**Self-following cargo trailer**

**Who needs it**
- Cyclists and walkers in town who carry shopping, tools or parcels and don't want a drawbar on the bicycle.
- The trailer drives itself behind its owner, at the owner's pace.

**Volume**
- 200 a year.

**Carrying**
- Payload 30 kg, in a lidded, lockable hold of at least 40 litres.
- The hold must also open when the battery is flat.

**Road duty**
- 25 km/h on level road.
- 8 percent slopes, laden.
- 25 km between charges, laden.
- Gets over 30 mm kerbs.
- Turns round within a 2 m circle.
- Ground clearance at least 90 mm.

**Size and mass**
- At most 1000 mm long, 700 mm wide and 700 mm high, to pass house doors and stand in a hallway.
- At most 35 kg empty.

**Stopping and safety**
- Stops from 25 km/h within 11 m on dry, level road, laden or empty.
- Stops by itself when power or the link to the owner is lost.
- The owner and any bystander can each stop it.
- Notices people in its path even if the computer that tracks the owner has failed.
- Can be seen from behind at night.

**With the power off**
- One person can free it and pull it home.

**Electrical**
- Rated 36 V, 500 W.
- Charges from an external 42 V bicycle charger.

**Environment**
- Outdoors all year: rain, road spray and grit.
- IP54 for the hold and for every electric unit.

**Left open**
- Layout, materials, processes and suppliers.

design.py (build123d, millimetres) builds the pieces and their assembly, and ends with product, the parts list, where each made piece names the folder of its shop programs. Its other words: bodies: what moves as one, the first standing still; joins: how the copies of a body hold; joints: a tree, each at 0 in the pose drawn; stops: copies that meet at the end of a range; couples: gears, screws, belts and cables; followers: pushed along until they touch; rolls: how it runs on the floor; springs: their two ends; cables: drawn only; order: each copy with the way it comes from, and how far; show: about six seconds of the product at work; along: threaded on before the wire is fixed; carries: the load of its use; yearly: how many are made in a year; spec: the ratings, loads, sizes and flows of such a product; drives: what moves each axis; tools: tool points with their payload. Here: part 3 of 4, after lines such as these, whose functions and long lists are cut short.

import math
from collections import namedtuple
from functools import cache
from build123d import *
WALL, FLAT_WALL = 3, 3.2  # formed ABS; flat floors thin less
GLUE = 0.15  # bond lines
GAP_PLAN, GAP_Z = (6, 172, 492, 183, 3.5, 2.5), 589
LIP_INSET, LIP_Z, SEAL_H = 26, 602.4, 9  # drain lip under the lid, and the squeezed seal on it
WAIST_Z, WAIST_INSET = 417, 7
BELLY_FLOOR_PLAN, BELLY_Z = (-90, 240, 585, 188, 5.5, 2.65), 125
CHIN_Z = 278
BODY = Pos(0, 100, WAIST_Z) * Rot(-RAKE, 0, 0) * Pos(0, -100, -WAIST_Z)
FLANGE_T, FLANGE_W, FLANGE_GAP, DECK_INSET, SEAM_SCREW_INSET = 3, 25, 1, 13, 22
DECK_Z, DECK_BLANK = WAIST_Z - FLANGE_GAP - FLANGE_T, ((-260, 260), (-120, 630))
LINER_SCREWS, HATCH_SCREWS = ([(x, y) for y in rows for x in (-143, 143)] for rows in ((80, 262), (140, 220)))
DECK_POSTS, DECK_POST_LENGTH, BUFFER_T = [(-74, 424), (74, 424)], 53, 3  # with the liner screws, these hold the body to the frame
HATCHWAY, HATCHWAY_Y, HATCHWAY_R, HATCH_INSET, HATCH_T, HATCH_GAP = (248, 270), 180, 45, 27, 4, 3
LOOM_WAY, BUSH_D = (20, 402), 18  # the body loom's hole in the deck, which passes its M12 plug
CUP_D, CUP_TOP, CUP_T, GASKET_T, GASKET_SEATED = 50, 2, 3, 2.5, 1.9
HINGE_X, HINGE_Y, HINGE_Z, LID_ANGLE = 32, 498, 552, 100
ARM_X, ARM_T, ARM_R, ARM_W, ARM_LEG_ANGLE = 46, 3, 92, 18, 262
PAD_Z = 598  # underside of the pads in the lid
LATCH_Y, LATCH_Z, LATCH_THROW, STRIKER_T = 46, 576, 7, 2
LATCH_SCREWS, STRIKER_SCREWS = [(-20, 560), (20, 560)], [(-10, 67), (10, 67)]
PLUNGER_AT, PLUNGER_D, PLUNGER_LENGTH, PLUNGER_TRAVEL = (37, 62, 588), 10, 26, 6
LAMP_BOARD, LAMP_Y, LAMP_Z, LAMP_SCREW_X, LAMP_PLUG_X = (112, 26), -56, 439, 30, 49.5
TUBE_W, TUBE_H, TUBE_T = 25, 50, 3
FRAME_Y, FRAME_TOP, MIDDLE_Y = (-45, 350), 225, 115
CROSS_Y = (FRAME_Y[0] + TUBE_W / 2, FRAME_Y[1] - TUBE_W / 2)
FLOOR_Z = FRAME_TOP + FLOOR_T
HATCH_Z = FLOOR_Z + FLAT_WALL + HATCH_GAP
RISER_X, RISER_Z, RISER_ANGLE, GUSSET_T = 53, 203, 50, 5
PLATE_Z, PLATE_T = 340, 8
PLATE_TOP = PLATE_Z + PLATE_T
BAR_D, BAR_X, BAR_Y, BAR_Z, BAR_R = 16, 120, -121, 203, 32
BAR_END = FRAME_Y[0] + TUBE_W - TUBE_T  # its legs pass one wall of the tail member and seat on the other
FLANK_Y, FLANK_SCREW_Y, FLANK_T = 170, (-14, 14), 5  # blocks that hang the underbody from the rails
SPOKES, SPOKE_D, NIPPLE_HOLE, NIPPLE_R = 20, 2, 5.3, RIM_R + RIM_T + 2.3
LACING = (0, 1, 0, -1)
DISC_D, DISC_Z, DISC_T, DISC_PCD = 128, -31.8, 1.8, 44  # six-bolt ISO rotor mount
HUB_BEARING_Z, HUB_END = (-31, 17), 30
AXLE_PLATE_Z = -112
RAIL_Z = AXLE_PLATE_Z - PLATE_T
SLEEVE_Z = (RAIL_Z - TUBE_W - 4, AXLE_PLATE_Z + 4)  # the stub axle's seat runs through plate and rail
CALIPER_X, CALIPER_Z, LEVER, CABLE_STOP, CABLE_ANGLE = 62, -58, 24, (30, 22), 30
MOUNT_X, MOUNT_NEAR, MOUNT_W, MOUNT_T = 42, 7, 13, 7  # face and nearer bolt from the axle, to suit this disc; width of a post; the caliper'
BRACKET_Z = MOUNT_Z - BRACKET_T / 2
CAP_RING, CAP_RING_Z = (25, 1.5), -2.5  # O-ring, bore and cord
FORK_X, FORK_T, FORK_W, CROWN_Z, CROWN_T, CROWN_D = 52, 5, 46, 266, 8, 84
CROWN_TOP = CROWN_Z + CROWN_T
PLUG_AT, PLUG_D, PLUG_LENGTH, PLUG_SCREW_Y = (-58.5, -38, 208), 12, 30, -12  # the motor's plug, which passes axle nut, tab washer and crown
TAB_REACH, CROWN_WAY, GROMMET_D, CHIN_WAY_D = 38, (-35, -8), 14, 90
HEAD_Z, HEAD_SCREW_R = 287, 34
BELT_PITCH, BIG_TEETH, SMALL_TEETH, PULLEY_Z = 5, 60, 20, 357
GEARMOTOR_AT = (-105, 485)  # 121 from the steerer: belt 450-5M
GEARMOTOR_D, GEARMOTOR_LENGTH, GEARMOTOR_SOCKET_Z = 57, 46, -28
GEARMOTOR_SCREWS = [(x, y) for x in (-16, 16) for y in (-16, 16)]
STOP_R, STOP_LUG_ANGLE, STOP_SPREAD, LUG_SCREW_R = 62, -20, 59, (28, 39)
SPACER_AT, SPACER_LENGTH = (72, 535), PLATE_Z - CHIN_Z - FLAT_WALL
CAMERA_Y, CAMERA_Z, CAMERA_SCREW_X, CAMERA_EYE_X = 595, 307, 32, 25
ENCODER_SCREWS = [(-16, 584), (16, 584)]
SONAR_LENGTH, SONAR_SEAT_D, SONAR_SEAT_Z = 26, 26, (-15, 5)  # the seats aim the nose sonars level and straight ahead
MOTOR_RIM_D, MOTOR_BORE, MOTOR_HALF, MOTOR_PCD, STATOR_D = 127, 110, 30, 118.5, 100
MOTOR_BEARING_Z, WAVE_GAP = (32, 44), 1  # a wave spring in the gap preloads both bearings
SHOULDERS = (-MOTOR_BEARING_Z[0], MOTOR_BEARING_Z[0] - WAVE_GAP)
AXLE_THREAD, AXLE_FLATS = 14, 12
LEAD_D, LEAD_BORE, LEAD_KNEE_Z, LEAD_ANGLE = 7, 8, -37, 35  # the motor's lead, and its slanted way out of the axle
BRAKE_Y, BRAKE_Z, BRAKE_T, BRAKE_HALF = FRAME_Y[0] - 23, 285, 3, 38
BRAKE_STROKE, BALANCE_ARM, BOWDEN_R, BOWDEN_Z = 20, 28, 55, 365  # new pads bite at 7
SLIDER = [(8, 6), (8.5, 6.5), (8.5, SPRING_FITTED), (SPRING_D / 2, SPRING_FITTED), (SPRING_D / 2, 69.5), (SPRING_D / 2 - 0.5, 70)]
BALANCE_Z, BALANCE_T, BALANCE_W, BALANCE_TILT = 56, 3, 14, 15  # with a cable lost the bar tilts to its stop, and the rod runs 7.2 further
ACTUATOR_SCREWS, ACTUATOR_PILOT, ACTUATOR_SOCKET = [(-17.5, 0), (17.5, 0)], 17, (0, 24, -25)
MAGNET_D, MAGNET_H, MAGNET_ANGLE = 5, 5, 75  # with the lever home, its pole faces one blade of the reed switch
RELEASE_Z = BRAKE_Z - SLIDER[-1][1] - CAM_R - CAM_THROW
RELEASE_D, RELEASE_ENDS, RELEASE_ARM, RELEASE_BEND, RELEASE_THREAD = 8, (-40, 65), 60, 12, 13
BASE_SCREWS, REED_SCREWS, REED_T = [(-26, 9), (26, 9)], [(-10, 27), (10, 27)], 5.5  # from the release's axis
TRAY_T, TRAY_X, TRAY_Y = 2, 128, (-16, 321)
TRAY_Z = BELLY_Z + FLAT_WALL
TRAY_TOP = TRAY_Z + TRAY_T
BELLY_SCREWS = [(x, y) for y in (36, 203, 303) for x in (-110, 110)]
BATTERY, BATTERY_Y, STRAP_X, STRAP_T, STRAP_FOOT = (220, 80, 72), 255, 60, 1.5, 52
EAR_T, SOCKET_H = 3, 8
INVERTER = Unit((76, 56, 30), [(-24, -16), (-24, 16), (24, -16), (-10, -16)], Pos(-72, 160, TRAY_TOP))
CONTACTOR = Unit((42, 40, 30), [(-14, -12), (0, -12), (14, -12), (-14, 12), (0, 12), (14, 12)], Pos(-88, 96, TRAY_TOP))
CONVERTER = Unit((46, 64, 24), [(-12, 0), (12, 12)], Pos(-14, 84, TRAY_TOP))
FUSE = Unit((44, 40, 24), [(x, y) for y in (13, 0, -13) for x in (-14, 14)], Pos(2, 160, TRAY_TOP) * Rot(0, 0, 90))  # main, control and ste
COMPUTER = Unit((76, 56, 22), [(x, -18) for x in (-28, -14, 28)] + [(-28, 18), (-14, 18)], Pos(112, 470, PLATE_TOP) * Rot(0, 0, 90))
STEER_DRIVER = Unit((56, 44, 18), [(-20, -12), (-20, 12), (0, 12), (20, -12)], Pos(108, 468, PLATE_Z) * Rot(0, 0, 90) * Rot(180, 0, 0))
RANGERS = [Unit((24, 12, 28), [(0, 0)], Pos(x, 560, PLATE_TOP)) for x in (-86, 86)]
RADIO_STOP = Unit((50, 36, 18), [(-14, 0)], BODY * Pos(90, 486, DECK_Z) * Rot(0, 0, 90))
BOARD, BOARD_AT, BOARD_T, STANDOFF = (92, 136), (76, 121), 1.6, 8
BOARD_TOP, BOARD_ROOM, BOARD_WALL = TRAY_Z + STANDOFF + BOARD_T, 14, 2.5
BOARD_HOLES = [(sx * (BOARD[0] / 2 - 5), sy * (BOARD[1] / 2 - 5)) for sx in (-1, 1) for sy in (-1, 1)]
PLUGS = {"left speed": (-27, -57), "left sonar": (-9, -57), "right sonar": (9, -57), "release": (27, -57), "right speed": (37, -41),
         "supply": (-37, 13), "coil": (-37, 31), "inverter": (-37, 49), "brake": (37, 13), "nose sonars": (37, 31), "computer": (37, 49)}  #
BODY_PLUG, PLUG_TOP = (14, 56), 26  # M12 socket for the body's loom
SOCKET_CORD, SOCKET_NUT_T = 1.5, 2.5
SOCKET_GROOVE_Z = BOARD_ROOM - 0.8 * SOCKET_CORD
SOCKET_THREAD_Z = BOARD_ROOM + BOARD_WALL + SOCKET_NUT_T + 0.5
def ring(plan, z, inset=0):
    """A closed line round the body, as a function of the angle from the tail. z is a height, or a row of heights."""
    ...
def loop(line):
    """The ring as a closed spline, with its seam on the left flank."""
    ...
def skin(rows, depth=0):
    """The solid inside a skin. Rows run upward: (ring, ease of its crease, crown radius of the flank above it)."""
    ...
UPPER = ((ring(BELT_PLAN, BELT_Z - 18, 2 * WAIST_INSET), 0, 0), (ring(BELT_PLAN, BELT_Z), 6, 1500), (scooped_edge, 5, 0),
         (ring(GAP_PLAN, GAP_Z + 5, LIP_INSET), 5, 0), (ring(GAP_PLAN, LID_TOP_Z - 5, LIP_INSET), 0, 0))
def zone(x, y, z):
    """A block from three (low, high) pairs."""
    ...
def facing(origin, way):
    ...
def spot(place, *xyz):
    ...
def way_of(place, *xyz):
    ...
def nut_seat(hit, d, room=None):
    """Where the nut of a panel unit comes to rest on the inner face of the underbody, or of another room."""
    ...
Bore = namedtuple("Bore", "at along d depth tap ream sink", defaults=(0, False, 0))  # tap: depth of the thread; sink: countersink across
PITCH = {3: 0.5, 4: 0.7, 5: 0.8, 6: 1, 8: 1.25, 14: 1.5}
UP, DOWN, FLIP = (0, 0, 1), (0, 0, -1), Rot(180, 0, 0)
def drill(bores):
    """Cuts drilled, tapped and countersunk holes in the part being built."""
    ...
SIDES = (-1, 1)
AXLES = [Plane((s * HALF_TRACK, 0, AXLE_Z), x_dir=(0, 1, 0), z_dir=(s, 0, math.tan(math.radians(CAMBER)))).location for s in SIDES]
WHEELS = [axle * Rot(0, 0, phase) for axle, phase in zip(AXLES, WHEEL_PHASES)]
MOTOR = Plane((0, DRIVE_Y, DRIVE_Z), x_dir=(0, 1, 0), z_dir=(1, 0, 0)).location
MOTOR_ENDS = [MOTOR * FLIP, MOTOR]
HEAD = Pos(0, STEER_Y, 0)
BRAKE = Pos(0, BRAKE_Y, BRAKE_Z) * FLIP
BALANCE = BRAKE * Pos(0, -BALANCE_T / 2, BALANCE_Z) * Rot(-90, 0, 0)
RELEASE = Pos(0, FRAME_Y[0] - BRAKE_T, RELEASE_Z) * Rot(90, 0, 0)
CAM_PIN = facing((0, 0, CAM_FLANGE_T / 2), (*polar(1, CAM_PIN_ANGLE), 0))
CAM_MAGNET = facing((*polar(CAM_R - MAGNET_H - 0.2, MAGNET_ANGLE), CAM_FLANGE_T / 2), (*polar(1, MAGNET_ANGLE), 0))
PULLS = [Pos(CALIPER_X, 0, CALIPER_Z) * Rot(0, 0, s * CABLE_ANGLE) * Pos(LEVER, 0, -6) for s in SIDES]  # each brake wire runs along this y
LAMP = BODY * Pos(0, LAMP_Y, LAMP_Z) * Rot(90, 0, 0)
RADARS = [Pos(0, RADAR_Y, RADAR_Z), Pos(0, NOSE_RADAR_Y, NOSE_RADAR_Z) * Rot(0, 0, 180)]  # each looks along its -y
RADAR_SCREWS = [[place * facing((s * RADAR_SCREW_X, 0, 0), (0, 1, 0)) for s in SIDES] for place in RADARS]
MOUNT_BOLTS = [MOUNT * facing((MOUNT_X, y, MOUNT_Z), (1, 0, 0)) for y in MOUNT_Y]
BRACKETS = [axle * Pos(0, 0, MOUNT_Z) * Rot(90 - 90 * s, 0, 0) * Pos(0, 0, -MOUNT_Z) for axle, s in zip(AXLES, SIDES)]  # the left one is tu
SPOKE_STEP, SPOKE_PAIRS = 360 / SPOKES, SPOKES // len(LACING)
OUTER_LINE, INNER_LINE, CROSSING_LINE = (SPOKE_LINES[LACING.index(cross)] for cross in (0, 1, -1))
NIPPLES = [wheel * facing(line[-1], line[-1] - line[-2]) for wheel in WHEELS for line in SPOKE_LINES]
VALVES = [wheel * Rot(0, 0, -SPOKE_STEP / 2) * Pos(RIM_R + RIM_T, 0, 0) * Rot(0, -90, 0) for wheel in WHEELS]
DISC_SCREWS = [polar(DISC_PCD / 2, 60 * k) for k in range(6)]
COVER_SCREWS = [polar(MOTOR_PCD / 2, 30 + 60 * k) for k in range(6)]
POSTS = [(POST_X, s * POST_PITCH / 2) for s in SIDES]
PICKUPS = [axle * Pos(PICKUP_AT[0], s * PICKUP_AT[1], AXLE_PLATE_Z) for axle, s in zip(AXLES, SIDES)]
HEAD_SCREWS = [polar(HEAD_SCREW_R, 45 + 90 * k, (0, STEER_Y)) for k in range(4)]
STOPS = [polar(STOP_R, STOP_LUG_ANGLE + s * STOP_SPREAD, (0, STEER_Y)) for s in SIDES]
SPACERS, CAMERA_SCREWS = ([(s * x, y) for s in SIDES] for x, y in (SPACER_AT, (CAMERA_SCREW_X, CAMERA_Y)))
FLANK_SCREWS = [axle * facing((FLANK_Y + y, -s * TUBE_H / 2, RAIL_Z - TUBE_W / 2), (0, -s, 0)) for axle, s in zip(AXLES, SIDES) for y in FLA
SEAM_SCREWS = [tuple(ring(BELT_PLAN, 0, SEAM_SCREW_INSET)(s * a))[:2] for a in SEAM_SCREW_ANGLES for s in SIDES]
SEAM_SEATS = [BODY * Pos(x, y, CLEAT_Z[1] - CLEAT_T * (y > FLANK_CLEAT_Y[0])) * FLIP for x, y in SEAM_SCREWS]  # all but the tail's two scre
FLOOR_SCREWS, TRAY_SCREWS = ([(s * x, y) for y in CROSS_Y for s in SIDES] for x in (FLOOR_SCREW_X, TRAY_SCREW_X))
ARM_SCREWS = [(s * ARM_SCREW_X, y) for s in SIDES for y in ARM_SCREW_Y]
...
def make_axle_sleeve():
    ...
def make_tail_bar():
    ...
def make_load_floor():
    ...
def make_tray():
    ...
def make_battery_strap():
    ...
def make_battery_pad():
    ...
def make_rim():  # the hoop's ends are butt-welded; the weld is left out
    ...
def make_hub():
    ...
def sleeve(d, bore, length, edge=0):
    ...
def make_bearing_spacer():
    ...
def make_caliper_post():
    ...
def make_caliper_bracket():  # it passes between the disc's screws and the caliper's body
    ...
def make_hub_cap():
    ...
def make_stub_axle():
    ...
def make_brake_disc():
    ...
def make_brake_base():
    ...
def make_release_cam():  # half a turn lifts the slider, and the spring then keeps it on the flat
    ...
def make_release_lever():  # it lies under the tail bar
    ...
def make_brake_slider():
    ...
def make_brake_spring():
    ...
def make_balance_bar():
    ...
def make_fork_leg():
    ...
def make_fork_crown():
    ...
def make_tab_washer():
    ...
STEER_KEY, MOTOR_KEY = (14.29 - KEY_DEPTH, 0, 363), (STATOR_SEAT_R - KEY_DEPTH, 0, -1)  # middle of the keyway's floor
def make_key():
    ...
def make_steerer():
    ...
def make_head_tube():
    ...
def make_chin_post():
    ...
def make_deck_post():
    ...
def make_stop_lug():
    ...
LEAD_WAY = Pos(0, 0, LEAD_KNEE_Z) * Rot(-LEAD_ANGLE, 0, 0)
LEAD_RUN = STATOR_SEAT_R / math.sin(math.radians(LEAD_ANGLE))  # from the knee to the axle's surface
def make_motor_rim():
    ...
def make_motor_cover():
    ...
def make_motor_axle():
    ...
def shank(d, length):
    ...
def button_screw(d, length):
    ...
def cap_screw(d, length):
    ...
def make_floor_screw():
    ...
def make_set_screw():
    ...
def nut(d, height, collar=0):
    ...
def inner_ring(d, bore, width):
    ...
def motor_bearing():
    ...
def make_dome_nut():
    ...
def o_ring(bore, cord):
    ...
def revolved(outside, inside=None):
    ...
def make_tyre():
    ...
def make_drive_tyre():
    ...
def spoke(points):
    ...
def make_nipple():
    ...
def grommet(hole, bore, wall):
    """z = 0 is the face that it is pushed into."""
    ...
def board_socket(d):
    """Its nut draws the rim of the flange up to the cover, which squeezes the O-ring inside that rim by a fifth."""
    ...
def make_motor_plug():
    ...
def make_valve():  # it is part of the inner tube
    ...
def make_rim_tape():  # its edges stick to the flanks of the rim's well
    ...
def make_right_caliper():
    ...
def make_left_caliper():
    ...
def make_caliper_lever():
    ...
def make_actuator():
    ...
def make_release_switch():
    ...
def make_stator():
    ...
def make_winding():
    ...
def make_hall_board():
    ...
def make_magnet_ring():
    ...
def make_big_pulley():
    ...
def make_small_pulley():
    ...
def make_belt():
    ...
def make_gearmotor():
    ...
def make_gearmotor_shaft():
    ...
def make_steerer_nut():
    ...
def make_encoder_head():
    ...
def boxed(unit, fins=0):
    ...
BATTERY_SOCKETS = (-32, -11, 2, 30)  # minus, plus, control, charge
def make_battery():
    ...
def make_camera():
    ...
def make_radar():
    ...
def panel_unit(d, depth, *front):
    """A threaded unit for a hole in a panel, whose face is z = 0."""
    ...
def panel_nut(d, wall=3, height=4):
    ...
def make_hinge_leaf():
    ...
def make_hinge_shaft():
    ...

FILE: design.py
def make_latch():
    with BuildPart() as latch:
        add([zone((-14, 14), (0, 34), (-28, 8)), zone((-26, 26), (0, 2), (-22, -10))])
        add([zone((-10.5, 10.5), (5, 11.5), (-11, 8)), zone((-4.1, 4.1), (5, 31), (-3.1, 3.1))], mode=Mode.SUBTRACT)
        drill([Bore((x, 0, z - LATCH_Z), (0, 1, 0), 4.5, 3) for x, z in LATCH_SCREWS])
    return latch.part


def make_latch_bolt():
    with BuildPart() as bolt:
        with BuildSketch(Plane.YZ):
            Polygon((5, -3), (24, -3), (24, 3), (11, 3), (5, -2.5), align=None)  # the striker rides down its ramp
        extrude(amount=4, both=True)
    return bolt.part


def make_lid_seal():  # hollow sponge, tall enough to follow the lid's flanks as they flex; drawn solid, and as it sits under the shut lid
    section = [(-3, -3), (-3, SEAL_H - 2.5), (1, SEAL_H), (4, SEAL_H), (8, SEAL_H - 2.5), (8, -3), (WALL, -3), (WALL, 0), (0, 0), (0, -3)]  # inward and upward from the lip
    rings = [Wire([loop(ring(GAP_PLAN, LIP_Z + z, LIP_INSET + inset))]) for inset, z in section]
    with BuildPart() as seal:
        add(Solid(Shell([face for pair in zip(rings, rings[1:] + rings[:1]) for face in Shell.make_loft(pair, ruled=True).faces()])).fix())
    return seal.part


HINGES = [BODY * Pos(s * HINGE_X, HINGE_Y, HINGE_Z) * Rot(0, 0, 90 - 90 * s) for s in SIDES]
HINGE_ENDS = [hinge * Rot(0, 90, 0) * Pos(0, 0, ARM_X + ARM_T - HINGE_X) for hinge in HINGES]
LEVERS = [axle * Pos(CALIPER_X, 0, CALIPER_Z) * Rot(0, 0, (CABLE_ANGLE - 20) * s) for axle, s in zip(AXLES, SIDES)]
HEAD_BEARINGS = [HEAD * Pos(0, 0, HEAD_Z) * FLIP, HEAD * Pos(0, 0, PLATE_TOP)]
LUG = HEAD * Pos(0, 0, PULLEY_Z + 19) * Rot(0, 0, STOP_LUG_ANGLE)
LATCH = BODY * Pos(0, LATCH_Y, LATCH_Z)
COVER_TOP = Pos(*BOARD_AT, BOARD_TOP + BOARD_ROOM + BOARD_WALL)
SOCKET_SEALS = Pos(*BOARD_AT, BOARD_TOP + (BOARD_ROOM + SOCKET_GROOVE_Z) / 2)
PLUNGER = BODY * Pos(PLUNGER_AT)
POST_TOP = PLATE_TOP + DECK_POST_LENGTH
DECK_CLAMP_Z = POST_TOP + FLAT_WALL + 2 * (BUFFER_T - 0.4)
TO_NOSE, TO_TAIL = (0, 1, 0), (0, -1, 0)

if __name__ == "__main__":
    rail, riser, gusset, axle_plate, flange, strap = make_rail(), make_riser(), make_gusset(), make_axle_plate(), make_seam_flange(), make_battery_strap()
    tyre, rim, hub, disc, cap, valve, nipple = make_tyre(), make_rim(), make_hub(), make_brake_disc(), make_hub_cap(), make_valve(), make_nipple()
    stub_axle, bearing_spacer, post, lever = make_stub_axle(), make_bearing_spacer(), make_caliper_post(), make_caliper_lever()
    outer_spoke, inner_spoke, crossing_spoke = spoke(OUTER_LINE), spoke(INNER_LINE), spoke(CROSSING_LINE)
    cover, tab_washer, key, ranger, floor_screw = make_motor_cover(), make_tab_washer(), make_key(), boxed(RANGERS[0]), make_floor_screw()
    bracket, fork_leg, hinge_leaf, hinge_shaft = make_caliper_bracket(), make_fork_leg(), make_hinge_leaf(), make_hinge_shaft()
    axle_sleeve, flank_block, deck_post, cap_ring, m8_socket = make_axle_sleeve(), make_flank_block(), make_deck_post(), o_ring(*CAP_RING), board_socket(8)
    caliper_screw, base_screw, socket_ring, board_washer = cap_screw(6, 18), cap_screw(6, 16), o_ring(10, SOCKET_CORD), sleeve(7, 3, 1)

    nut_18, nut_22, gasket_18, gasket_22 = panel_nut(18), panel_nut(22), sleeve(24, 18, GASKET_T), sleeve(28, 22, GASKET_T)
    adjuster = revolved([(3, -7), (3, 0), (5, 0), (5, 2), (3, 2), (3, 7), (4.5, 7), (4.5, 14)], [(1, -7), (1, 9), (2.6, 9), (2.6, 14)])
    hub_inner, hub_outer, (motor_inner, motor_outer) = inner_ring(17.1, 12, 8), sleeve(28, 17.6, 8, 0.3), motor_bearing()
    head_outer = revolved([(21.5, -8), (22, -7.5), (22, 0), (25, 0), (25, 2)], [(17.7, -8), (17.7, 2)])
    head_inner = revolved([(17.5, 0), (17.5, 10.05), (24, 10.05), (24, 11)], [(14.7, 0), (14.3, 0.4), (14.3, 10.6), (14.7, 11)])  # with its cover; the balls are left out
    shaft_seal = revolved([(17.65, 0), (17.65, 5)], [(16, 0), (16, 3.5), (11.5, 3.5), (11.5, 1), (9.75, 1), (9.75, 2), (10.2, 5)])
    post_screw, bar_screw, unit_nut = cap_screw(6, 85), cap_screw(8, 20), nut(4, 3.2, 5)
    washer_4, washer_6, washer_8, axle_washer, sealing_washer = sleeve(12, 4.3, 1), sleeve(17, 6.4, HATCH_GAP), sleeve(16, 8.4, 1.6), sleeve(24, 8.4, 2), sleeve(15, 5.3, 1.2)
    # Rivet nuts, inserts, studs and tee nuts are drawn without their bulges, knurls and prongs
    rivet_nut_5, rivet_nut_6 = revolved([(3.5, -11), (3.5, 0)], [(2.5, -11), (2.5, 0)]), revolved([(4.5, -13), (4.5, 0)], [(3, -13), (3, 0)])
    insert, t_nut = revolved([(2.5, -8), (2.5, 0)], [(2, -8), (2, 0)]), revolved([(9.5, -1.3), (9.5, 0), (3.8, 0), (3.8, 8.5)], [(3, -1.3), (3, 8.5)])
    stud, standoff = revolved([(2, 0), (2, 11.5), (1.55, 12)]), sleeve(4.2, 3, STANDOFF)
    seam_nut = revolved([(3.5, -11), (3.5, 0), (5, 0), (5, FLANGE_GAP)], [(2.5, -11), (2.5, FLANGE_GAP)])
    clinch_nut = revolved([(3.2, -0.9), (3.2, 0), (4.35, 0), (4.35, 2)], [(2.5, -0.9), (2.5, 2)])
    spacer, camera_spacer, steering_stop = make_chin_post(), sleeve(9, 5.3, PLATE_Z - CAMERA_Z - 13), revolved([(3, -8), (3, 0), (6, 0), (6, 33, 1)])
    buffer, pickup = sleeve(20, 6.4, BUFFER_T), revolved([(4, -14), (4, 0), (5.5, 0), (5.5, 50), (4, 52), (4, DISC_Z - AXLE_PLATE_Z - 2)])
    cable_stop, sonar = revolved([(3, -6), (3, 0), (5, 0), (5, 10)], [(1, -6), (1, 2), (2.6, 2), (2.6, 10)]), panel_unit(18, SONAR_LENGTH)
    rim_tape, radar, socket_nut = make_rim_tape(), make_radar(), panel_nut(10, 1.5, SOCKET_NUT_T)
    assembly = Compound(children=[
        *[axle * Pos(0, 0, RAIL_Z - TUBE_W / 2) * rail for axle in AXLES],  # Rail
        Location((0, CROSS_Y[0], FRAME_TOP - TUBE_H / 2)) * make_tail_member(),  # Tail member-1
        Location((0, MIDDLE_Y, FRAME_TOP - TUBE_W / 2)) * make_middle_member(),  # Middle member-1
        Location((0, CROSS_Y[1], FRAME_TOP - TUBE_H / 2)) * make_front_member(),  # Front member-1
        AXLES[0] * Pos(0, 0, AXLE_PLATE_Z) * FLIP * axle_plate,  # Axle plate-1
        AXLES[1] * Pos(0, 0, RAIL_Z) * axle_plate,  # Axle plate-2
        *[axle * Pos(0, 0, SLEEVE_Z[0]) * axle_sleeve for axle in AXLES],  # Axle sleeve
        *[Pos(s * RISER_X, FRAME_Y[1], RISER_Z) * Rot(RISER_ANGLE, 0, 90) * riser for s in SIDES],  # Riser
        *[Plane.YZ.offset(s * RISER_X - GUSSET_T / 2).location * gusset for s in SIDES],  # Gusset
        Location((0, 0, PLATE_Z)) * make_nose_plate(),  # Nose plate-1
        Location((0, 0, BAR_Z)) * make_tail_bar(),  # Tail bar-1
        *[facing((s * BAR_X, BAR_END + TUBE_T, BAR_Z), TO_NOSE) * bar_screw for s in SIDES],  # Bar screw
        Location((0, 0, FRAME_TOP)) * make_load_floor(),  # Load floor-1
        *[Pos(x, y, FRAME_TOP) * rivet_nut_6 for x, y in FLOOR_SCREWS],  # Floor rivet nut
        *[Pos(x, y, FLOOR_Z) * floor_screw for x, y in FLOOR_SCREWS],  # Floor screw
        *[Pos(x, y, FRAME_TOP) * t_nut for x, y in LINER_SCREWS + HATCH_SCREWS],  # Tee nut
        Location() * make_tray(),  # Tray-1
        *[Pos(x, y, FRAME_TOP - TUBE_H) * FLIP * rivet_nut_5 for x, y in TRAY_SCREWS],  # Tray rivet nut
        *[Pos(x, y, FRAME_TOP - TUBE_H - TRAY_T) * FLIP * button_screw(5, 12) for x, y in TRAY_SCREWS],  # Tray screw
        *[Pos(x, y, TRAY_Z) * stud for x, y in STUDS],  # Stud
        *[place * unit_nut for place in TRAY_NUTS],  # Stud nut
        *[Pos(x, y, TRAY_TOP) * clinch_nut for x, y in BELLY_SCREWS],  # Clinch nut
        *[Pos(x, y, TRAY_Z) * standoff for x, y in STANDOFFS],  # Standoff
        Location((*BOARD_AT, TRAY_Z + STANDOFF)) * make_safety_board(),  # Safety board-1
        Location((*BOARD_AT, TRAY_TOP)) * make_board_gasket(),  # Board gasket-1
        Location((*BOARD_AT, BOARD_TOP)) * make_board_cover(),  # Board cover-1
        *[COVER_TOP * Pos(x, y) * board_washer for x, y in BOARD_HOLES],  # Board washer
        *[COVER_TOP * Pos(x, y, 0.8) * button_screw(3, 25) for x, y in BOARD_HOLES],  # Board screw
        *[Pos(*BOARD_AT, BOARD_TOP) * Pos(x, y) * m8_socket for x, y in PLUGS.values()],  # Board socket
        Location((*BOARD_AT, BOARD_TOP)) * Pos(*BODY_PLUG) * board_socket(12),  # Body socket-1
        *[SOCKET_SEALS * Pos(x, y) * socket_ring for x, y in PLUGS.values()],  # Socket O-ring
        SOCKET_SEALS * Pos(*BODY_PLUG) * o_ring(14, SOCKET_CORD),  # Body O-ring-1
        *[COVER_TOP * Pos(x, y, SOCKET_NUT_T) * socket_nut for x, y in PLUGS.values()],  # Socket nut
        COVER_TOP * Pos(*BODY_PLUG, SOCKET_NUT_T) * panel_nut(14, 1.5, SOCKET_NUT_T),  # Body socket nut-1
        Location((0, BATTERY_Y, TRAY_TOP)) * make_battery_pad(),  # Battery pad-1
        Location((0, BATTERY_Y, TRAY_TOP + 2)) * make_battery(),  # Battery-1
        *[Pos(s * STRAP_X, BATTERY_Y, TRAY_TOP) * Rot(0, 0, turn) * strap for s in SIDES for turn in (0, 180)],  # Battery strap
        INVERTER.place * boxed(INVERTER, fins=5),  # Inverter-1
        CONTACTOR.place * boxed(CONTACTOR),  # Contactor-1
        CONVERTER.place * boxed(CONVERTER),  # Converter-1
        FUSE.place * boxed(FUSE),  # Fuse holder-1
        Location() * make_brake_base(),  # Brake base-1
        *[RELEASE * Pos(x, y, -BRAKE_T) * rivet_nut_6 for x, y in BASE_SCREWS],  # Base rivet nut
        *[RELEASE * Pos(x, y) * base_screw for x, y in BASE_SCREWS],  # Base screw
        BRAKE * make_actuator(),  # Brake actuator-1
        *[BRAKE * Pos(x, y) * button_screw(4, 10) for x, y in ACTUATOR_SCREWS],  # Actuator screw
        BRAKE * revolved([(5, -20 - BRAKE_STROKE), (5, SLIDER[0][1]), (3, SLIDER[0][1]), (3, SLIDER[0][1] + 9)]),  # Actuator rod-1
        BRAKE * make_brake_slider(),  # Brake slider-1
        BRAKE * make_brake_spring(),  # Brake spring-1
        BALANCE * make_balance_bar(),  # Balance bar-1
        BALANCE * revolved([*shank(5, 8), (2.5, 0), (3, 0), (3, 3.2), (5, 3.2), (5, 7.5)]),  # Shoulder screw-1
        *[Pos(s * BALANCE_ARM, BRAKE_Y, BRAKE_Z + BRAKE_T) * cable_stop for s in SIDES],  # Cable stop
        RELEASE * make_release_cam(),  # Release cam-1
        RELEASE * make_release_lever(),  # Release lever-1
        RELEASE * CAM_PIN * Pos(0, 0, -15) * sleeve(3.1, 1.8, 30, 0.3),  # Cam pin-1
        RELEASE * CAM_MAGNET * sleeve(MAGNET_D, 0, MAGNET_H, 0.15),  # Cam magnet-1
        facing((0, FRAME_Y[0] + TUBE_W, RELEASE_Z), TO_NOSE) * sleeve(16, 8.4, 0.5),  # Release washer-1
        facing((0, FRAME_Y[0] + TUBE_W + 0.6, RELEASE_Z), TO_NOSE) * nut(8, 6.8, 9.2),  # Release nut-1
        RELEASE * make_release_switch(),  # Release switch-1
        *[RELEASE * Pos(x, y, REED_T) * button_screw(3, 8) for x, y in REED_SCREWS],  # Reed screw
        Location() * make_underbody(),  # Underbody-1
        Location() * make_belly_pan(),  # Belly pan-1
        *[Pos(0, FLANK_Y, 0) * Rot(0, 0, 90 - 90 * s) * flank_block for s in SIDES],  # Flank block
        *[place * rivet_nut_5 for place in FLANK_SCREWS],  # Flank rivet nut
        *[place * Pos(0, 0, FLANK_T) * button_screw(5, 16) for place in FLANK_SCREWS],  # Flank screw
        *[Pos(x, y, z) * FLIP * sealing_washer for points, z in ((BELLY_SCREWS, BELLY_Z), (SPACERS, CHIN_Z)) for x, y in points],  # Belly washer
        *[Pos(x, y, z - 1.2) * FLIP * button_screw(5, 12) for points, z in ((BELLY_SCREWS, BELLY_Z), (SPACERS, CHIN_Z)) for x, y in points],  # Belly screw
        *[facing(*hit) * sonar for hit in SONARS],  # Sonar
        Location() * make_left_sonar_seat(),  # Left sonar seat-1
        Location() * make_right_sonar_seat(),  # Right sonar seat-1
        facing(*LEVER_WAY) * grommet(GROMMET_D, RELEASE_D + 2, WALL + 0.4),  # Grommet-1
        HEAD * Pos(*CROWN_WAY, CROWN_TOP) * grommet(GROMMET_D, LEAD_D + 0.2, CROWN_T),  # Crown grommet-1
        facing(*MAIN_SWITCH) * panel_unit(22, 24, (8, 4), (8, 5.5, 1)),  # Main switch-1
        facing(*CHARGE_SOCKET) * panel_unit(18, 20),  # Charge socket-1
        BODY * facing(*RELEASE_KNOB) * panel_unit(18, 16, (8, 4), (8, 5.5, 1)),  # Release knob-1
        *[place * gasket_18 for place in (*[facing(*hit) for hit in PANEL_UNITS], BODY * facing(*RELEASE_KNOB))],  # Panel gasket
        *[nut_seat(hit, 18) * nut_18 for hit in SONARS[:2]],  # Panel nut
        *[facing(*hit) * Pos(0, 0, SONAR_SEAT_Z[0]) * nut_18 for hit in SONAR_SEATS],  # Panel nut
        *[place * nut_18 for place in (nut_seat(CHARGE_SOCKET, 18), BODY * nut_seat(RELEASE_KNOB, 18, skin(UPPER, WALL)))],  # Panel nut
        *[place * gasket_22 for place in (facing(*MAIN_SWITCH), STOP_SEAT)],  # Switch gasket
        *[place * nut_22 for place in (nut_seat(MAIN_SWITCH, 22), STOP_SEAT * Pos(0, 0, -CUP_T))],  # Switch nut

        *[axle * stub_axle for axle in AXLES],  # Stub axle
        *[axle * Pos(0, 0, SLEEVE_Z[0]) * FLIP * axle_washer for axle in AXLES],  # Axle washer
        *[axle * Pos(0, 0, SLEEVE_Z[0] - 2) * FLIP * button_screw(8, 16) for axle in AXLES],  # Axle screw
        *[axle * Pos(0, 0, z) * hub_inner for axle in AXLES for z in HUB_BEARING_Z],  # Hub bearing inner
        *[axle * Pos(0, 0, z) * hub_outer for axle in AXLES for z in HUB_BEARING_Z],  # Hub bearing outer
        *[axle * Pos(0, 0, HUB_BEARING_Z[0] + 8) * bearing_spacer for axle in AXLES],  # Bearing spacer
        *[axle * Pos(0, 0, HUB_BEARING_Z[1] + 8) * washer_8 for axle in AXLES],  # Hub washer
        *[axle * Pos(0, 0, HUB_BEARING_Z[1] + 9.6) * button_screw(8, 16) for axle in AXLES],  # Hub screw
        *[wheel * hub for wheel in WHEELS],  # Hub
        *[wheel * Pos(0, 0, HUB_END) * cap for wheel in WHEELS],  # Hub cap
        *[wheel * Pos(0, 0, HUB_END + CAP_RING_Z) * cap_ring for wheel in WHEELS],  # Cap O-ring
        *[wheel * rim for wheel in WHEELS],  # Rim
        *[wheel * rim_tape for wheel in WHEELS],  # Rim tape
        *[wheel * tyre for wheel in WHEELS],  # Tyre
        *[place * valve for place in VALVES],  # Valve
        *[wheel * Rot(0, 0, k * SPOKE_STEP) * outer_spoke for wheel in WHEELS for k in range(0, SPOKES, 2)],  # Outer spoke
        *[wheel * Rot(0, 0, k * SPOKE_STEP) * inner_spoke for wheel in WHEELS for k in range(0, SPOKES, len(LACING))],  # Inner spoke
        *[wheel * Rot(0, 0, k * SPOKE_STEP) * crossing_spoke for wheel in WHEELS for k in range(0, SPOKES, len(LACING))],  # Crossing spoke
        *[place * nipple for place in NIPPLES],  # Nipple
        *[wheel * Pos(0, 0, DISC_Z) * disc for wheel in WHEELS],  # Brake disc
        *[wheel * Pos(x, y, DISC_Z) * FLIP * button_screw(5, 10) for wheel in WHEELS for x, y in DISC_SCREWS],  # Disc screw
        AXLES[0] * make_left_caliper(),  # Left caliper-1
        AXLES[1] * make_right_caliper(),  # Right caliper-1
        LEVERS[0] * lever,  # Left caliper arm-1
        LEVERS[1] * lever,  # Right caliper arm-1
        *[axle * Pos(x, y, AXLE_PLATE_Z) * post for axle in AXLES for x, y in POSTS],  # Caliper post
        *[axle * Pos(x, y, RAIL_Z) * FLIP * post_screw for axle in AXLES for x, y in POSTS],  # Post screw
        *[place * Pos(0, 0, BRACKET_Z) * bracket for place in BRACKETS],  # Caliper bracket
        *[place * bolt * Pos(0, 0, MOUNT_T) * caliper_screw for place in BRACKETS for bolt in MOUNT_BOLTS],  # Caliper screw
        *[axle * pull * facing((0, s * CABLE_STOP[0], 0), (0, s, 0)) * adjuster for axle, pull, s in zip(AXLES, PULLS, SIDES)],  # Caliper adjuster
        *[place * pickup for place in PICKUPS],  # Speed sensor

        HEAD * make_head_tube(),  # Head tube-1
        *[Pos(x, y, PLATE_TOP) * button_screw(6, 16) for x, y in HEAD_SCREWS],  # Head screw
        *[place * head_outer for place in HEAD_BEARINGS],  # Head bearing outer
        *[place * Pos(0, 0, -8) * head_inner for place in HEAD_BEARINGS],  # Head bearing inner
        HEAD * Pos(0, 0, CROWN_Z) * make_fork_crown(),  # Fork crown-1
        *[HEAD * Plane.YZ.offset(x).location * fork_leg for x in (-FORK_X - FORK_T, FORK_X)],  # Fork leg
        HEAD * make_steerer(),  # Steerer-1
        HEAD * Pos(STEER_KEY) * key,  # Key-1
        HEAD * Pos(0, 0, PULLEY_Z) * make_big_pulley(),  # Big pulley-1
        HEAD * Pos(0, 0, PULLEY_Z + 19) * make_steerer_nut(),  # Steerer nut-1
        HEAD * Pos(0, 0, PULLEY_Z - 2) * sleeve(80, 64, 2),  # Encoder ring-1
        Location((0, 0, PLATE_TOP)) * make_encoder_head(),  # Encoder head-1
        *[Pos(x, y, PLATE_TOP + 2) * button_screw(3, 8) for x, y in ENCODER_SCREWS],  # Encoder screw
        LUG * make_stop_lug(),  # Stop lug-1
        *[LUG * Pos(r, 0, 3) * button_screw(4, 10) for r in LUG_SCREW_R],  # Lug screw
        *[Pos(x, y, PLATE_TOP) * steering_stop for x, y in STOPS],  # Steering stop
        Location((*GEARMOTOR_AT, PLATE_Z)) * make_gearmotor(),  # Steering gearmotor-1
        Location((*GEARMOTOR_AT, PLATE_Z), (0, 0, 180)) * make_gearmotor_shaft(),  # Gearmotor shaft-1
        *[Pos(*GEARMOTOR_AT) * Pos(x, y, PLATE_TOP) * button_screw(5, 16) for x, y in GEARMOTOR_SCREWS],  # Gearmotor screw
        Location((*GEARMOTOR_AT, PULLEY_Z), (0, 0, 180)) * make_small_pulley(),  # Small pulley-1
        facing((GEARMOTOR_AT[0] - 12, GEARMOTOR_AT[1], PULLEY_Z + 23.5), (-1, 0, 0)) * make_set_screw(),  # Set screw-1
        HEAD * Pos(0, 0, PULLEY_Z + 2) * Rot(0, 0, BELT_ANGLE) * make_belt(),  # Belt-1
        COMPUTER.place * boxed(COMPUTER, fins=6),  # Computer-1
        STEER_DRIVER.place * boxed(STEER_DRIVER),  # Steering driver-1
        *[unit.place * ranger for unit in RANGERS],  # Ranging module
        *[place * button_screw(4, 10) for place in ears(STEER_DRIVER, COMPUTER, *RANGERS)],  # Unit screw
        Location((0, CAMERA_Y, CAMERA_Z)) * make_camera(),  # Camera-1
        *[Pos(x, y, CAMERA_Z + 13) * camera_spacer for x, y in CAMERA_SCREWS],  # Camera spacer
        *[Pos(x, y, PLATE_TOP) * button_screw(5, 35) for x, y in CAMERA_SCREWS],  # Camera screw
        *[Pos(x, y, PLATE_Z - SPACER_LENGTH) * spacer for x, y in SPACERS],  # Chin post
        *[Pos(x, y, PLATE_TOP) * button_screw(5, 16) for x, y in SPACERS],  # Chin screw
        *[Pos(x, y, PLATE_TOP) * deck_post for x, y in DECK_POSTS],  # Deck post
        *[Pos(x, y, PLATE_Z) * FLIP * button_screw(6, 20) for x, y in DECK_POSTS],  # Deck post screw
        *[Pos(x, y, z) * buffer for z in (POST_TOP, DECK_CLAMP_Z - BUFFER_T) for x, y in DECK_POSTS],  # Body buffer
        *[Pos(x, y, DECK_CLAMP_Z) * washer_6 for x, y in DECK_POSTS],  # Deck washer
        *[Pos(x, y, DECK_CLAMP_Z + HATCH_GAP) * button_screw(6, 25) for x, y in DECK_POSTS],  # Deck screw

        MOTOR * make_motor_axle(),  # Motor axle-1
        MOTOR * Pos(MOTOR_KEY) * key,  # Key-2
        MOTOR * make_stator(),  # Stator-1
        MOTOR * make_winding(),  # Winding-1
        MOTOR * make_hall_board(),  # Hall board-1
        MOTOR * make_magnet_ring(),  # Magnet rotor-1
        MOTOR * make_motor_rim(),  # Motor rim-1
        MOTOR * make_drive_tyre(),  # Drive tyre-1
        *[end * cover for end in MOTOR_ENDS],  # Motor cover
        *[end * Pos(x, y, MOTOR_HALF + 4) * button_screw(4, 12) for end in MOTOR_ENDS for x, y in COVER_SCREWS],  # Cover screw
        *[end * Pos(0, 0, MOTOR_BEARING_Z[0]) * motor_inner for end in MOTOR_ENDS],  # Motor bearing inner
        *[end * Pos(0, 0, MOTOR_BEARING_Z[0]) * motor_outer for end in MOTOR_ENDS],  # Motor bearing outer
        MOTOR * Pos(0, 0, SHOULDERS[1]) * sleeve(26, 20.3, WAVE_GAP),  # Wave washer-1
        *[end * Pos(0, 0, 44.5) * shaft_seal for end in MOTOR_ENDS],  # Shaft seal
        *[end * Pos(0, 0, FORK_X + FORK_T) * tab_washer for end in MOTOR_ENDS],  # Tab washer
        *[end * Pos(-TAB_REACH, 0, FORK_X + FORK_T + 3) * button_screw(5, 8) for end in MOTOR_ENDS],  # Tab screw
        MOTOR_ENDS[0] * Pos(0, 0, FORK_X + FORK_T + 3) * nut(AXLE_THREAD, 12.8, 17),  # Motor nut-1
        MOTOR_ENDS[1] * Pos(0, 0, FORK_X + FORK_T + 3) * make_dome_nut(),  # Dome nut-1
        HEAD * make_motor_plug(),  # Motor plug-1
        HEAD * facing((-FORK_X - FORK_T - 3, PLUG_SCREW_Y, PLUG_AT[2]), (-1, 0, 0)) * button_screw(5, 8),  # Plug screw-1

        Location() * make_cargo_liner(),  # Cargo liner-1
        *[Pos(x, y, FLOOR_Z + FLAT_WALL) * washer_6 for x, y in LINER_SCREWS + HATCH_SCREWS],  # Liner washer
        Location((0, 0, FLOOR_Z + FLAT_WALL + GLUE)) * make_hatch_gasket(),  # Hatch gasket-1
        Location((0, 0, HATCH_Z)) * make_floor_hatch(),  # Floor hatch-1
        BODY * Pos(*LOOM_WAY, DECK_Z) * grommet(BUSH_D, 6.2, FLAT_WALL),  # Cable bush-1
        *[Pos(x, y, HATCH_Z) * button_screw(6, 16) for x, y in LINER_SCREWS],  # Liner screw
        *[Pos(x, y, HATCH_Z + HATCH_T) * button_screw(6, 20) for x, y in HATCH_SCREWS],  # Hatch screw
        *[BODY * Pos(0, 0, z) * flange for z in (DECK_Z, WAIST_Z)],  # Seam flange
        BODY * Pos(0, 0, WAIST_Z - FLANGE_GAP) * make_waist_gasket(),  # Waist gasket-1
        *[BODY * Pos(x, y, WAIST_Z) * FLIP * seam_nut for x, y in SEAM_SCREWS],  # Seam rivet nut
        *[place * sealing_washer for place in SEAM_SEATS],  # Seam washer
        *[place * Pos(0, 0, 1.2) * button_screw(5, 20) for place in SEAM_SEATS],  # Seam screw
        BODY * make_left_flank_cleat(),  # Left flank cleat-1
        BODY * make_right_flank_cleat(),  # Right flank cleat-1
        BODY * make_left_nose_cleat(),  # Left nose cleat-1
        BODY * make_right_nose_cleat(),  # Right nose cleat-1
        BODY * make_left_skirt_rib(),  # Left skirt rib-1
        BODY * make_right_skirt_rib(),  # Right skirt rib-1
        BODY * make_left_lower_shell(),  # Left lower shell-1
        BODY * make_right_lower_shell(),  # Right lower shell-1
        BODY * make_tail_strap(),  # Tail strap-1
        BODY * make_nose_strap(),  # Nose strap-1
        BODY * make_left_upper_shell(),  # Left upper shell-1
        BODY * make_right_upper_shell(),  # Right upper shell-1
        BODY * make_upper_tail_strap(),  # Upper tail strap-1
        BODY * make_upper_nose_strap(),  # Upper nose strap-1
        BODY * make_sensor_band(),  # Sensor band-1
        *[BODY * place * radar for place in RADARS],  # Radar
        *[BODY * screw * Pos(0, 0, 2) * button_screw(2.9, 9.5) for pair in RADAR_SCREWS for screw in pair],  # Radar screw
        RADIO_STOP.place * boxed(RADIO_STOP),  # Stop receiver-1
        *[ear * Pos(0, 0, -EAR_T - FLAT_WALL) * FLIP * button_screw(4, 16) for ear in ears(RADIO_STOP)],  # Receiver screw
        *[ear * unit_nut for ear in ears(RADIO_STOP)],  # Receiver nut
        BODY * make_lamp_lens(),  # Lamp lens-1
        LAMP * make_lamp_housing(),  # Lamp housing-1
        LAMP * make_lamp_board(),  # Lamp board-1
        *[LAMP * Pos(s * LAMP_SCREW_X, 0, BOARD_T) * button_screw(2.9, 9.5) for s in SIDES],  # Lamp screw
        BODY * make_stop_cup(),  # Stop cup-1
        STOP_SEAT * panel_unit(22, 36, (9, 4), (9, 10), (15, 10), (15, 18.5, 5)),  # Stop button-1
        BODY * make_lid_seal(),  # Lid seal-1
        BODY * make_hinge_block(),  # Hinge block-1
        BODY * make_latch_block(),  # Latch block-1
        *[hinge * hinge_leaf for hinge in HINGES],  # Hinge leaf
        *[hinge * Rot(0, 90, 90) * hinge_shaft for hinge in HINGES],  # Hinge shaft
        *[end * washer_4 for end in HINGE_ENDS],  # Hinge washer

        *[end * Pos(0, 0, 1) * button_screw(4, 8) for end in HINGE_ENDS],  # Hinge screw
        BODY * make_left_hinge_arm(),  # Left hinge arm-1
        BODY * make_right_hinge_arm(),  # Right hinge arm-1
        LATCH * make_latch(),  # Latch-1
        LATCH * make_latch_bolt(),  # Latch bolt-1
        PLUNGER * revolved([(PLUNGER_D / 2 - 0.5, -PLUNGER_LENGTH), (PLUNGER_D / 2, 0.5 - PLUNGER_LENGTH), (PLUNGER_D / 2, 0), (6.5, 0), (6.5, 2)],
                           [(0, -PLUNGER_LENGTH), (0, -16), (3.05, -16), (3.05, 2)]),  # Lid plunger-1
        PLUNGER * revolved([(3, -14), (3, PAD_Z - PLUNGER_AT[2], 2)]),  # Plunger pin-1
        *[BODY * facing((x, HINGE_Y + 1.5, z), TO_TAIL) * insert for x, z in HINGE_SCREWS],  # Block insert
        *[BODY * facing((x, LATCH_Y, z), TO_NOSE) * insert for x, z in LATCH_SCREWS],  # Block insert
        *[BODY * facing((x, HINGE_Y - 1.5, z), TO_TAIL) * button_screw(4, 10) for x, z in HINGE_SCREWS],  # Block screw
        *[BODY * facing((x, LATCH_Y + 2, z), TO_NOSE) * button_screw(4, 10) for x, z in LATCH_SCREWS],  # Block screw
        BODY * make_lid(),  # Lid-1
        BODY * make_hinge_pad(),  # Hinge pad-1
        BODY * make_striker_pad(),  # Striker pad-1
        BODY * make_striker(),  # Striker-1
        *[BODY * Pos(x, y, PAD_Z) * FLIP * insert for x, y in ARM_SCREWS + STRIKER_SCREWS],  # Pad insert
        *[BODY * Pos(x, y, PAD_Z - t) * FLIP * button_screw(4, 8) for points, t in ((ARM_SCREWS, ARM_T), (STRIKER_SCREWS, STRIKER_T)) for x, y in points],  # Pad screw
    ])


# ---------------------------------------------------------------- product
def made(material, finish, *names, **more):
    return {name: {"folder": name.lower().replace(" ", "_"), "material": material, "finish": finish, **more} for name in names}


def standard(size, *names, **more):
    plated = {"finish": "zinc steel"} if size.startswith("ISO") else {}
    return {name: {"bought": size, **plated, **more} for name in names}


def bought(name, finish, grams, *threads, **more):
    return {"bought": name, "finish": finish, "grams": grams, **({"threads": list(threads)} if threads else {}), **more}


def thread(d, start, end, male=False, at=(0, 0), pitch=None):
    return {"male": male, "d": d, "pitch": pitch or PITCH[d], "from": [*at, start], "to": [*at, end]}


def copies(name, last=1, first=1):
    return [f"{name}-{k}" for k in range(first, last + 1)]


def share(name, each, k):
    """The copies that belong to side k, 1 left or 2 right."""
    return copies(name, each * k, each * (k - 1) + 1)


def put(names, way=None, travel=60, **more):
    return {"put": [names] if isinstance(names, str) else names, **({"from": list(way), "travel": travel} if way else {}), **more}


def group(name, steps, *way, **more):
    return [{"group": name, "steps": steps}, put("@" + name, *way, **more)]


def rings(name, k):
    return [f"{name} bearing inner-{k}", f"{name} bearing outer-{k}"]


def panel_steps(unit, kind, k, out):
    return [put(f"{kind} gasket-{k}", out), put(unit, out), put(f"{kind} nut-{k}", -out, 35)]


def wheel_body(k):
    return [*[f"{name}-{k}" for name in ("Hub", "Hub cap", "Cap O-ring", "Rim", "Rim tape", "Tyre", "Valve", "Brake disc")], *share("Hub bearing outer", 2, k),
            *share("Outer spoke", SPOKES // 2, k), *share("Inner spoke", SPOKE_PAIRS, k), *share("Crossing spoke", SPOKE_PAIRS, k),
            *share("Nipple", SPOKES, k), *share("Disc screw", 6, k)]


def wheel_steps(k, hand):
    out = way_of(AXLES[k - 1])
    laced = [put(f"Hub-{k}"), put(rings("Hub", 2 * k - 1), -out), put(f"Bearing spacer-{k}", out, 80), put(rings("Hub", 2 * k), out),
             put(share("Outer spoke", SPOKES // 2, k), out), *[put(share(name, SPOKE_PAIRS, k), -out) for name in ("Inner spoke", "Crossing spoke")], put(f"Rim-{k}", out),
             *[put(f"Nipple-{n + 1}", way_of(NIPPLES[n]), 30) for n in range(SPOKES * (k - 1), SPOKES * k)],
             put(f"Rim tape-{k}", in_place="wound"), put(f"Valve-{k}", -way_of(VALVES[k - 1]), 70), put(f"Tyre-{k}", out, 80), put(f"Brake disc-{k}", -out), put(share("Disc screw", 6, k), -out)]
    return [put(f"Stub axle-{k}", out, 100), put(f"Axle washer-{k}", -out), put(f"Axle screw-{k}", -out), put(share("Caliper post", 2, k), out, 80), put(f"Speed sensor-{k}", out),
            put(f"Caliper bracket-{k}", out), put(share("Post screw", 2, k), -out, 120),
            *group(hand + " wheel", laced, out, 120), put(f"Hub washer-{k}", out), put(f"Hub screw-{k}", out),
            *group(hand + " cap", [put(f"Hub cap-{k}"), put(f"Cap O-ring-{k}", -out, 20)], out),
            put([f"{hand.title()} caliper-1", f"{hand.title()} caliper arm-1"], path=[[0, 50, 0], [0, 0, -40], list(out * -9), [0, 0, -130]]),
            put(share("Caliper screw", 2, k), way_of(BRACKETS[k - 1] * MOUNT_BOLTS[0]), 30),
            put(f"Caliper adjuster-{k}", way_of(AXLES[k - 1] * PULLS[k - 1], 0, SIDES[k - 1], 0), 20)]


def bends(radius, corners, body="frame"):
    """Points and directions along a run of straights, with bends of up to this radius."""
    points = [Vector(c) for c in corners]
    legs = [b - a for a, b in zip(points, points[1:])]
    wanted = [0, *[radius * math.tan(math.radians(u.get_angle(v)) / 2) for u, v in zip(legs, legs[1:])], 0]
    room = [min(1, leg.length / (a + b + 1e-6)) for leg, a, b in zip(legs, wanted, wanted[1:])]
    taken = [w * min(room[max(k - 1, 0):k + 1]) for k, w in enumerate(wanted)]
    out = []
    for k, leg in enumerate(legs):
        for p in (points[k] + leg.normalized() * taken[k], points[k + 1] - leg.normalized() * taken[k + 1]):
            if not out or (p - Vector(out[-1][1])).length > 1:
                out.append([body, [round(v, 2) for v in p], [round(v, 3) for v in leg.normalized()]])
    return out


def cable(d, *corners, colour="black", radius=0, body="frame"):
    return {"d": d, "finish": colour + " rubber", "through": bends(radius or 4 * d, corners, body)}


def jack(unit, k, z):
    """Leaves socket k of a unit and runs straight to the height z."""
    mouth = spot(unit.place, *unit.sockets[k], unit.size[2] + SOCKET_H)
    return [mouth, (mouth.X, mouth.Y, z)]


def plug(name, z):
    x, y = (a + b for a, b in zip(BOARD_AT, {**PLUGS, "body": BODY_PLUG}[name]))
    return [(x, y, BOARD_TOP + PLUG_TOP), (x, y, z)]


def along_plug(z):
    return spot(HEAD * Pos(PLUG_AT), 0, 0, z)


def behind(hit, depth, free, place=Location()):
    return [spot(place, *(hit[0] - hit[1] * run)) for run in (depth + free, depth)]


def to_switch(x, aside, up):
    """Over the tail member at x, to one of the main switch's four terminals."""
    return [(x, 0, SILL), (x, -42, SILL), *[p + Vector(aside, 0, up) for p in behind(MAIN_SWITCH, 24, 12)]]


def round_body(plan, z, inset, angles):
    return [spot(BODY, *ring(plan, z, inset)(a)) for a in angles]


def to_latch(s):
    return [spot(BODY, s * x, y, z) for x, y, z in ((140, 10, 480), (70, 20, 520), (8, LATCH_Y + 20, 522), (8, LATCH_Y + 20, LATCH_Z - 28))]


def to_stator(aside, d, *corners):
    """One core, or the signal bundle, from the end of the motor lead's sheath."""
    return cable(d, *[spot(MOTOR * LEAD_WAY, *aside, run) for run in (12, LEAD_RUN + 4)], *[spot(MOTOR, *c) for c in corners], body="fork")


def brake_cable(k, hand):
    """Up from the balance bar, over the underbody's rim and down to the caliper; both sides are alike."""
    pull, s = AXLES[k] * PULLS[k], SIDES[k]
    stop, way = spot(pull, 0, s * (CABLE_STOP[0] + 9), 0), way_of(pull, 0, s, 0)
    housing = cable(5, *[(s * BALANCE_ARM, BRAKE_Y, z) for z in (BRAKE_Z + BRAKE_T + 2, BOWDEN_Z)], stop + way * ((BOWDEN_Z - stop.Z) / way.Z), stop, radius=BOWDEN_R)
    wire = [["balance bar", list(spot(BRAKE, s * BALANCE_ARM, 0, BALANCE_Z - 8))], *housing["through"], ["frame", list(spot(pull, 0, s * CABLE_STOP[1], 0))],
            [hand + " caliper arm", list(spot(LEVERS[k], LEVER, 5 * s, -6))]]
    return [housing, {"d": 1.6, "finish": "stainless steel", "through": wire}]


def hinge(name, on, moves, at, axis, **more):
    return {"name": name, "type": "hinge", "on": on, "moves": moves, "at": list(at), "axis": list(axis), **more}


ORANGE, ALLOY, BLACK = "#ff6a2b paint", "aluminium 6061-T6", "black paint"
HUB_MOTOR = "frameless outer-rotor motor kit 110 x 40, 36 V 450 W, 535 rpm, 8 Nm rated, 16 Nm peak, with Hall board and thermistor"
GEARMOTOR = "brushless servo motor 36 V 50 W with back-drivable planetary gearbox 10:1, 120 rpm, 3 Nm rated, 7 Nm peak, 0.1 Nm to turn unpowered"
ACTUATOR = "fail-safe ball screw actuator 12 V 20 W, 500 N, 20 mm stroke, with CAN driver, position feedback and a magnetic clutch that frees the rod 0.05 s after supply or CAN fails, IP65"
LID_PLUNGER = "spring plunger 10 x 26, 6 mm travel, 25 to 35 N"
HEADSET = "sealed angular-contact headset ball bearing ZS44/28.6 with split centring ring"
HUB_BEARING = "sealed deep-groove ball bearing 6001-2RS, 12 x 28 x 8"
TORQUE_HINGE = "concealed friction torque hinge 3 Nm"
MOTOR_LATCH = "slam latch with motor actuator 12 V 8 W, 40 N, spring return, lid switch and release lever"
CALIPERS = {hand: f"post-mount cable disc brake caliper with pads and return spring, {hand} hand" for hand in ("left", "right")}
LEFT, RIGHTWARD = (-1, 0, 0), (1, 0, 0)
BODY_UP, BODY_AHEAD = way_of(BODY), way_of(BODY, 0, 1, 0)
PACK = [(x, BATTERY_Y - BATTERY[1] / 2 - SOCKET_H, TRAY_TOP + 60) for x in BATTERY_SOCKETS]
SILL = FRAME_TOP + 4  # cables cross the tail member at this height
GEARMOTOR_PLUG = (GEARMOTOR_AT[0], GEARMOTOR_AT[1] + 0.5 - GEARMOTOR_D / 2 - SOCKET_H, PLATE_Z + GEARMOTOR_SOCKET_Z)
SONAR_FORK = (100, 550, 300)  # the nose sonars' lead divides here
LOOM_FORKS = [spot(BODY, *LOOM_WAY, DECK_Z + z) for z in (-42, 8)]  # the body loom branches under the deck and over it

product = {
    "name": "Self-following cargo trailer",
    "yearly": 200,
    "pieces": {
        **made("ABS", ORANGE, "Lid", "Left upper shell", "Right upper shell", "Left lower shell", "Right lower shell", "Seam flange"),
        **made("ABS", "#101012 plastic", "Underbody", "Belly pan"), **made("ABS", "dark grey plastic", "Cargo liner"),
        **made("PA12", "#303236 plastic", "Sensor band"), **made("resin", "#e9e6e0 plastic", "Lamp lens"),
        **made("PA12", "dark grey plastic", "Hinge block", "Latch block", "Hinge pad", "Striker pad", "Board cover"), **made("PA12", "yellow plastic", "Stop cup"),
        **made("PA12", "dark grey plastic", "Tail strap", "Nose strap", "Flank block", "Release cam"), **made("PA12", "white plastic", "Lamp housing"),
        **made("PA12", "dark grey plastic", "Upper tail strap", "Upper nose strap", "Left flank cleat", "Right flank cleat", "Left nose cleat", "Right nose cleat",
               "Left skirt rib", "Right skirt rib"),
        **made("PA12", "#101012 plastic", "Left sonar seat", "Right sonar seat"),
        **made("stainless steel 304", "stainless steel", "Left hinge arm", "Right hinge arm", "Striker"),
        **made("FR4", "green plastic", "Safety board", "Lamp board"),
        **made(ALLOY, BLACK, "Rail", "Tail member", "Middle member", "Front member", "Riser", "Gusset", "Nose plate", "Axle plate", "Axle sleeve", "Tail bar"),
        **made(ALLOY, BLACK, "Hub", "Rim", "Caliper post", "Caliper bracket"),
        **made(ALLOY, "aluminium", "Hub cap", "Bearing spacer", "Head tube", "Motor rim", "Motor cover", "Chin post", "Deck post"),
        **made("aluminium 5052-H32", "aluminium", "Tray", "Battery strap", "Floor hatch"),
        **made("plywood", "plywood", "Load floor"), **made("foam", "black foam", "Battery pad", "Hatch gasket", "Board gasket", "Waist gasket"),
        **made("alloy steel 42CrMo4", "zinc steel", "Stub axle", "Motor axle"), **made("stainless steel 420", "stainless steel", "Brake disc"),
        **made("structural steel S355", BLACK, "Fork crown", "Fork leg", "Tab washer", "Steerer"),
        **made("mild steel S235", "zinc steel", "Brake base", "Balance bar", "Stop lug"), **made("brass C360", "brass", "Brake slider"),
        **made("spring steel", "blackened steel", "Brake spring"), **made("mild steel S235", "black zinc steel", "Release lever"),
        **standard("ISO7380 M3x25", "Board screw"), **standard("ISO7380 M3x8", "Encoder screw", "Reed screw"), **standard("ISO7380 M4x8", "Hinge screw", "Pad screw"),
        **standard("ISO7380 M4x10", "Lug screw", "Unit screw", "Block screw", "Actuator screw"), **standard("ISO7380 M4x12", "Cover screw", finish="black zinc steel"),
        **standard("ISO7380 M5x8", "Tab screw", "Plug screw", finish="black zinc steel"), **standard("ISO7380 M5x10", "Disc screw", finish="black zinc steel"),
        **standard("ISO7380 M5x12", "Tray screw", "Belly screw", finish="black zinc steel"), **standard("ISO4762 M6x18", "Caliper screw", finish="black zinc steel"),
        **standard("ISO7380 M5x16", "Gearmotor screw", "Chin screw", "Flank screw"), **standard("ISO7380 M5x20", "Seam screw"), **standard("ISO7380 M5x35", "Camera screw"),
        **standard("ISO7380 M6x16", "Head screw", "Liner screw"), **standard("ISO7380 M8x16", "Hub screw", "Axle screw"), **standard("ISO10642 M6x20", "Floor screw"),
        **standard("ISO4762 M6x85", "Post screw"), **standard("ISO4762 M8x20", "Bar screw"), **standard("ISO4026 M4x8", "Set screw"),
        **standard("ISO7380 M6x20", "Deck post screw", "Hatch screw"), **standard("ISO7380 M6x25", "Deck screw"), **standard("ISO4762 M6x16", "Base screw"),
        **standard("TAPPING 2.9x9.5", "Radar screw", "Lamp screw"), **standard("INSERT M4x8", "Block insert", "Pad insert"),
        **standard("ISO7380 M4x16", "Receiver screw"), **standard("ISO10511 M4", "Stud nut", "Receiver nut"),
        **standard("ISO7040 M8", "Release nut"), **standard("ISO10511 M14x1.5", "Motor nut"), **standard("DIN1587 M14x1.5", "Dome nut"),
        **standard("ISO7089 M8", "Hub washer"), **standard("DIN137 M8", "Release washer"), **standard("ORING 25x1.5", "Cap O-ring"), **standard(f"MAGNET {MAGNET_D}x{MAGNET_H}", "Cam magnet"),
        **standard("STUD M4x12", "Stud"), **standard("CLINCH M5", "Clinch nut"), **standard("STANDOFF M3x8", "Standoff"),
        **standard("ORING 10x1.5", "Socket O-ring"), **standard("ORING 14x1.5", "Body O-ring"),
        **standard("BEARING 6004", "Motor bearing inner", "Motor bearing outer"),
        "Hub bearing inner": bought(HUB_BEARING, "steel", 7), "Hub bearing outer": bought(HUB_BEARING, "steel", 15),
        **{f"{kind} nut": bought(f"panel nut M{d} x 1", "nickel", 5, thread(d, 0, -4, pitch=1)) for kind, d in (("Panel", 18), ("Switch", 22))},
        **{f"{kind} gasket": bought(f"flat gasket {d} x {d + 6} x 2.5", "black rubber", 1, material="rubber EPDM") for kind, d in (("Panel", 18), ("Switch", 22))},
        "Hinge washer": bought("large washer ISO 7093 M4", "stainless steel", 0.8),
        **{name: bought("large washer ISO 7093 M5", "stainless steel", 1.5) for name in ("Belly washer", "Seam washer")},
        "Axle washer": bought("large washer ISO 7093 M8", "stainless steel", 6),
        "Wave washer": bought("wave spring washer 20 x 26, 2 free, 250 N at 1", "blackened steel", 1),
        "Cam pin": bought("spring pin ISO 8752 3 x 30", "stainless steel", 1),
        **{name: bought("thick washer DIN 7349 M6", "stainless steel", 4.6) for name in ("Liner washer", "Deck washer")},
        **{name: bought("flush rivet nut M6", "zinc steel", 3.5, thread(6, 0, -13)) for name in ("Floor rivet nut", "Base rivet nut")},
        **{name: bought("flush rivet nut M5", "zinc steel", 1.7, thread(5, 0, -11)) for name in ("Tray rivet nut", "Flank rivet nut")},
        "Seam rivet nut": bought("flat-head rivet nut M5", "zinc steel", 2, thread(5, FLANGE_GAP, -11)),
        "Camera spacer": bought("spacer sleeve 9 x 20", "aluminium", 2),
        "Tee nut": bought("pronged tee nut M6", "zinc steel", 4, thread(6, -1.3, 8.5)),
        "Key": bought("parallel key DIN 6885 A 6 x 6 x 18", "steel", 5),
        "Shoulder screw": bought("shoulder screw 6 x 3.2, M5", "steel", 4, thread(5, 0, -8, True)),
        "Cable stop": bought("screw-in Bowden stop M6", "brass", 5, thread(6, 0, -6, True)),
        "Caliper adjuster": bought("Bowden barrel adjuster M6 with lock ring", "black zinc steel", 5, thread(6, 0, -7, True)),
        "Tyre": bought("wire-bead bicycle tyre 50-305 with inner tube", "black rubber", 520, material="rubber"),
        "Rim tape": bought("self-adhesive cloth rim tape 20 x 0.5, with valve hole", "black fabric", 10, material="fabric"),
        "Valve": bought("rubber-based Schrader valve stem with cap", "chrome", 9, material="rubber"),
        **{name: bought(kind, "black rubber", 1, material="rubber EPDM")
           for name, kind in (("Grommet", "grommet 10 x 14 x 3"), ("Crown grommet", "split cable grommet 7 x 14 x 8"), ("Cable bush", "split cable grommet 6 x 18 x 3"))},
        "Board socket": bought("keyed M8 rear-mounting panel socket for a board, 4 pins, 4 A, IP67", "nickel", 5, thread(10, BOARD_ROOM, SOCKET_THREAD_Z, True, pitch=0.75)),
        "Body socket": bought("keyed M12 rear-mounting panel socket for a board, 12 pins, 1.5 A, IP67", "nickel", 10, thread(14, BOARD_ROOM, SOCKET_THREAD_Z, True, pitch=1)),
        **{name: bought(f"panel nut M{d} x {pitch}", "nickel", 1.5, thread(d, 0, -SOCKET_NUT_T, pitch=pitch)) for name, d, pitch in (("Socket nut", 10, 0.75), ("Body socket nut", 14, 1))},
        "Release switch": bought("potted reed switch with lead, IP67", "black plastic", 5),
        "Lid plunger": bought(LID_PLUNGER, "stainless steel", 10), "Plunger pin": bought(LID_PLUNGER, "stainless steel", 4),
        "Motor plug": bought("nine-pin hub motor plug and socket IP66, 30 A peak, in its clip", "black plastic", 14),
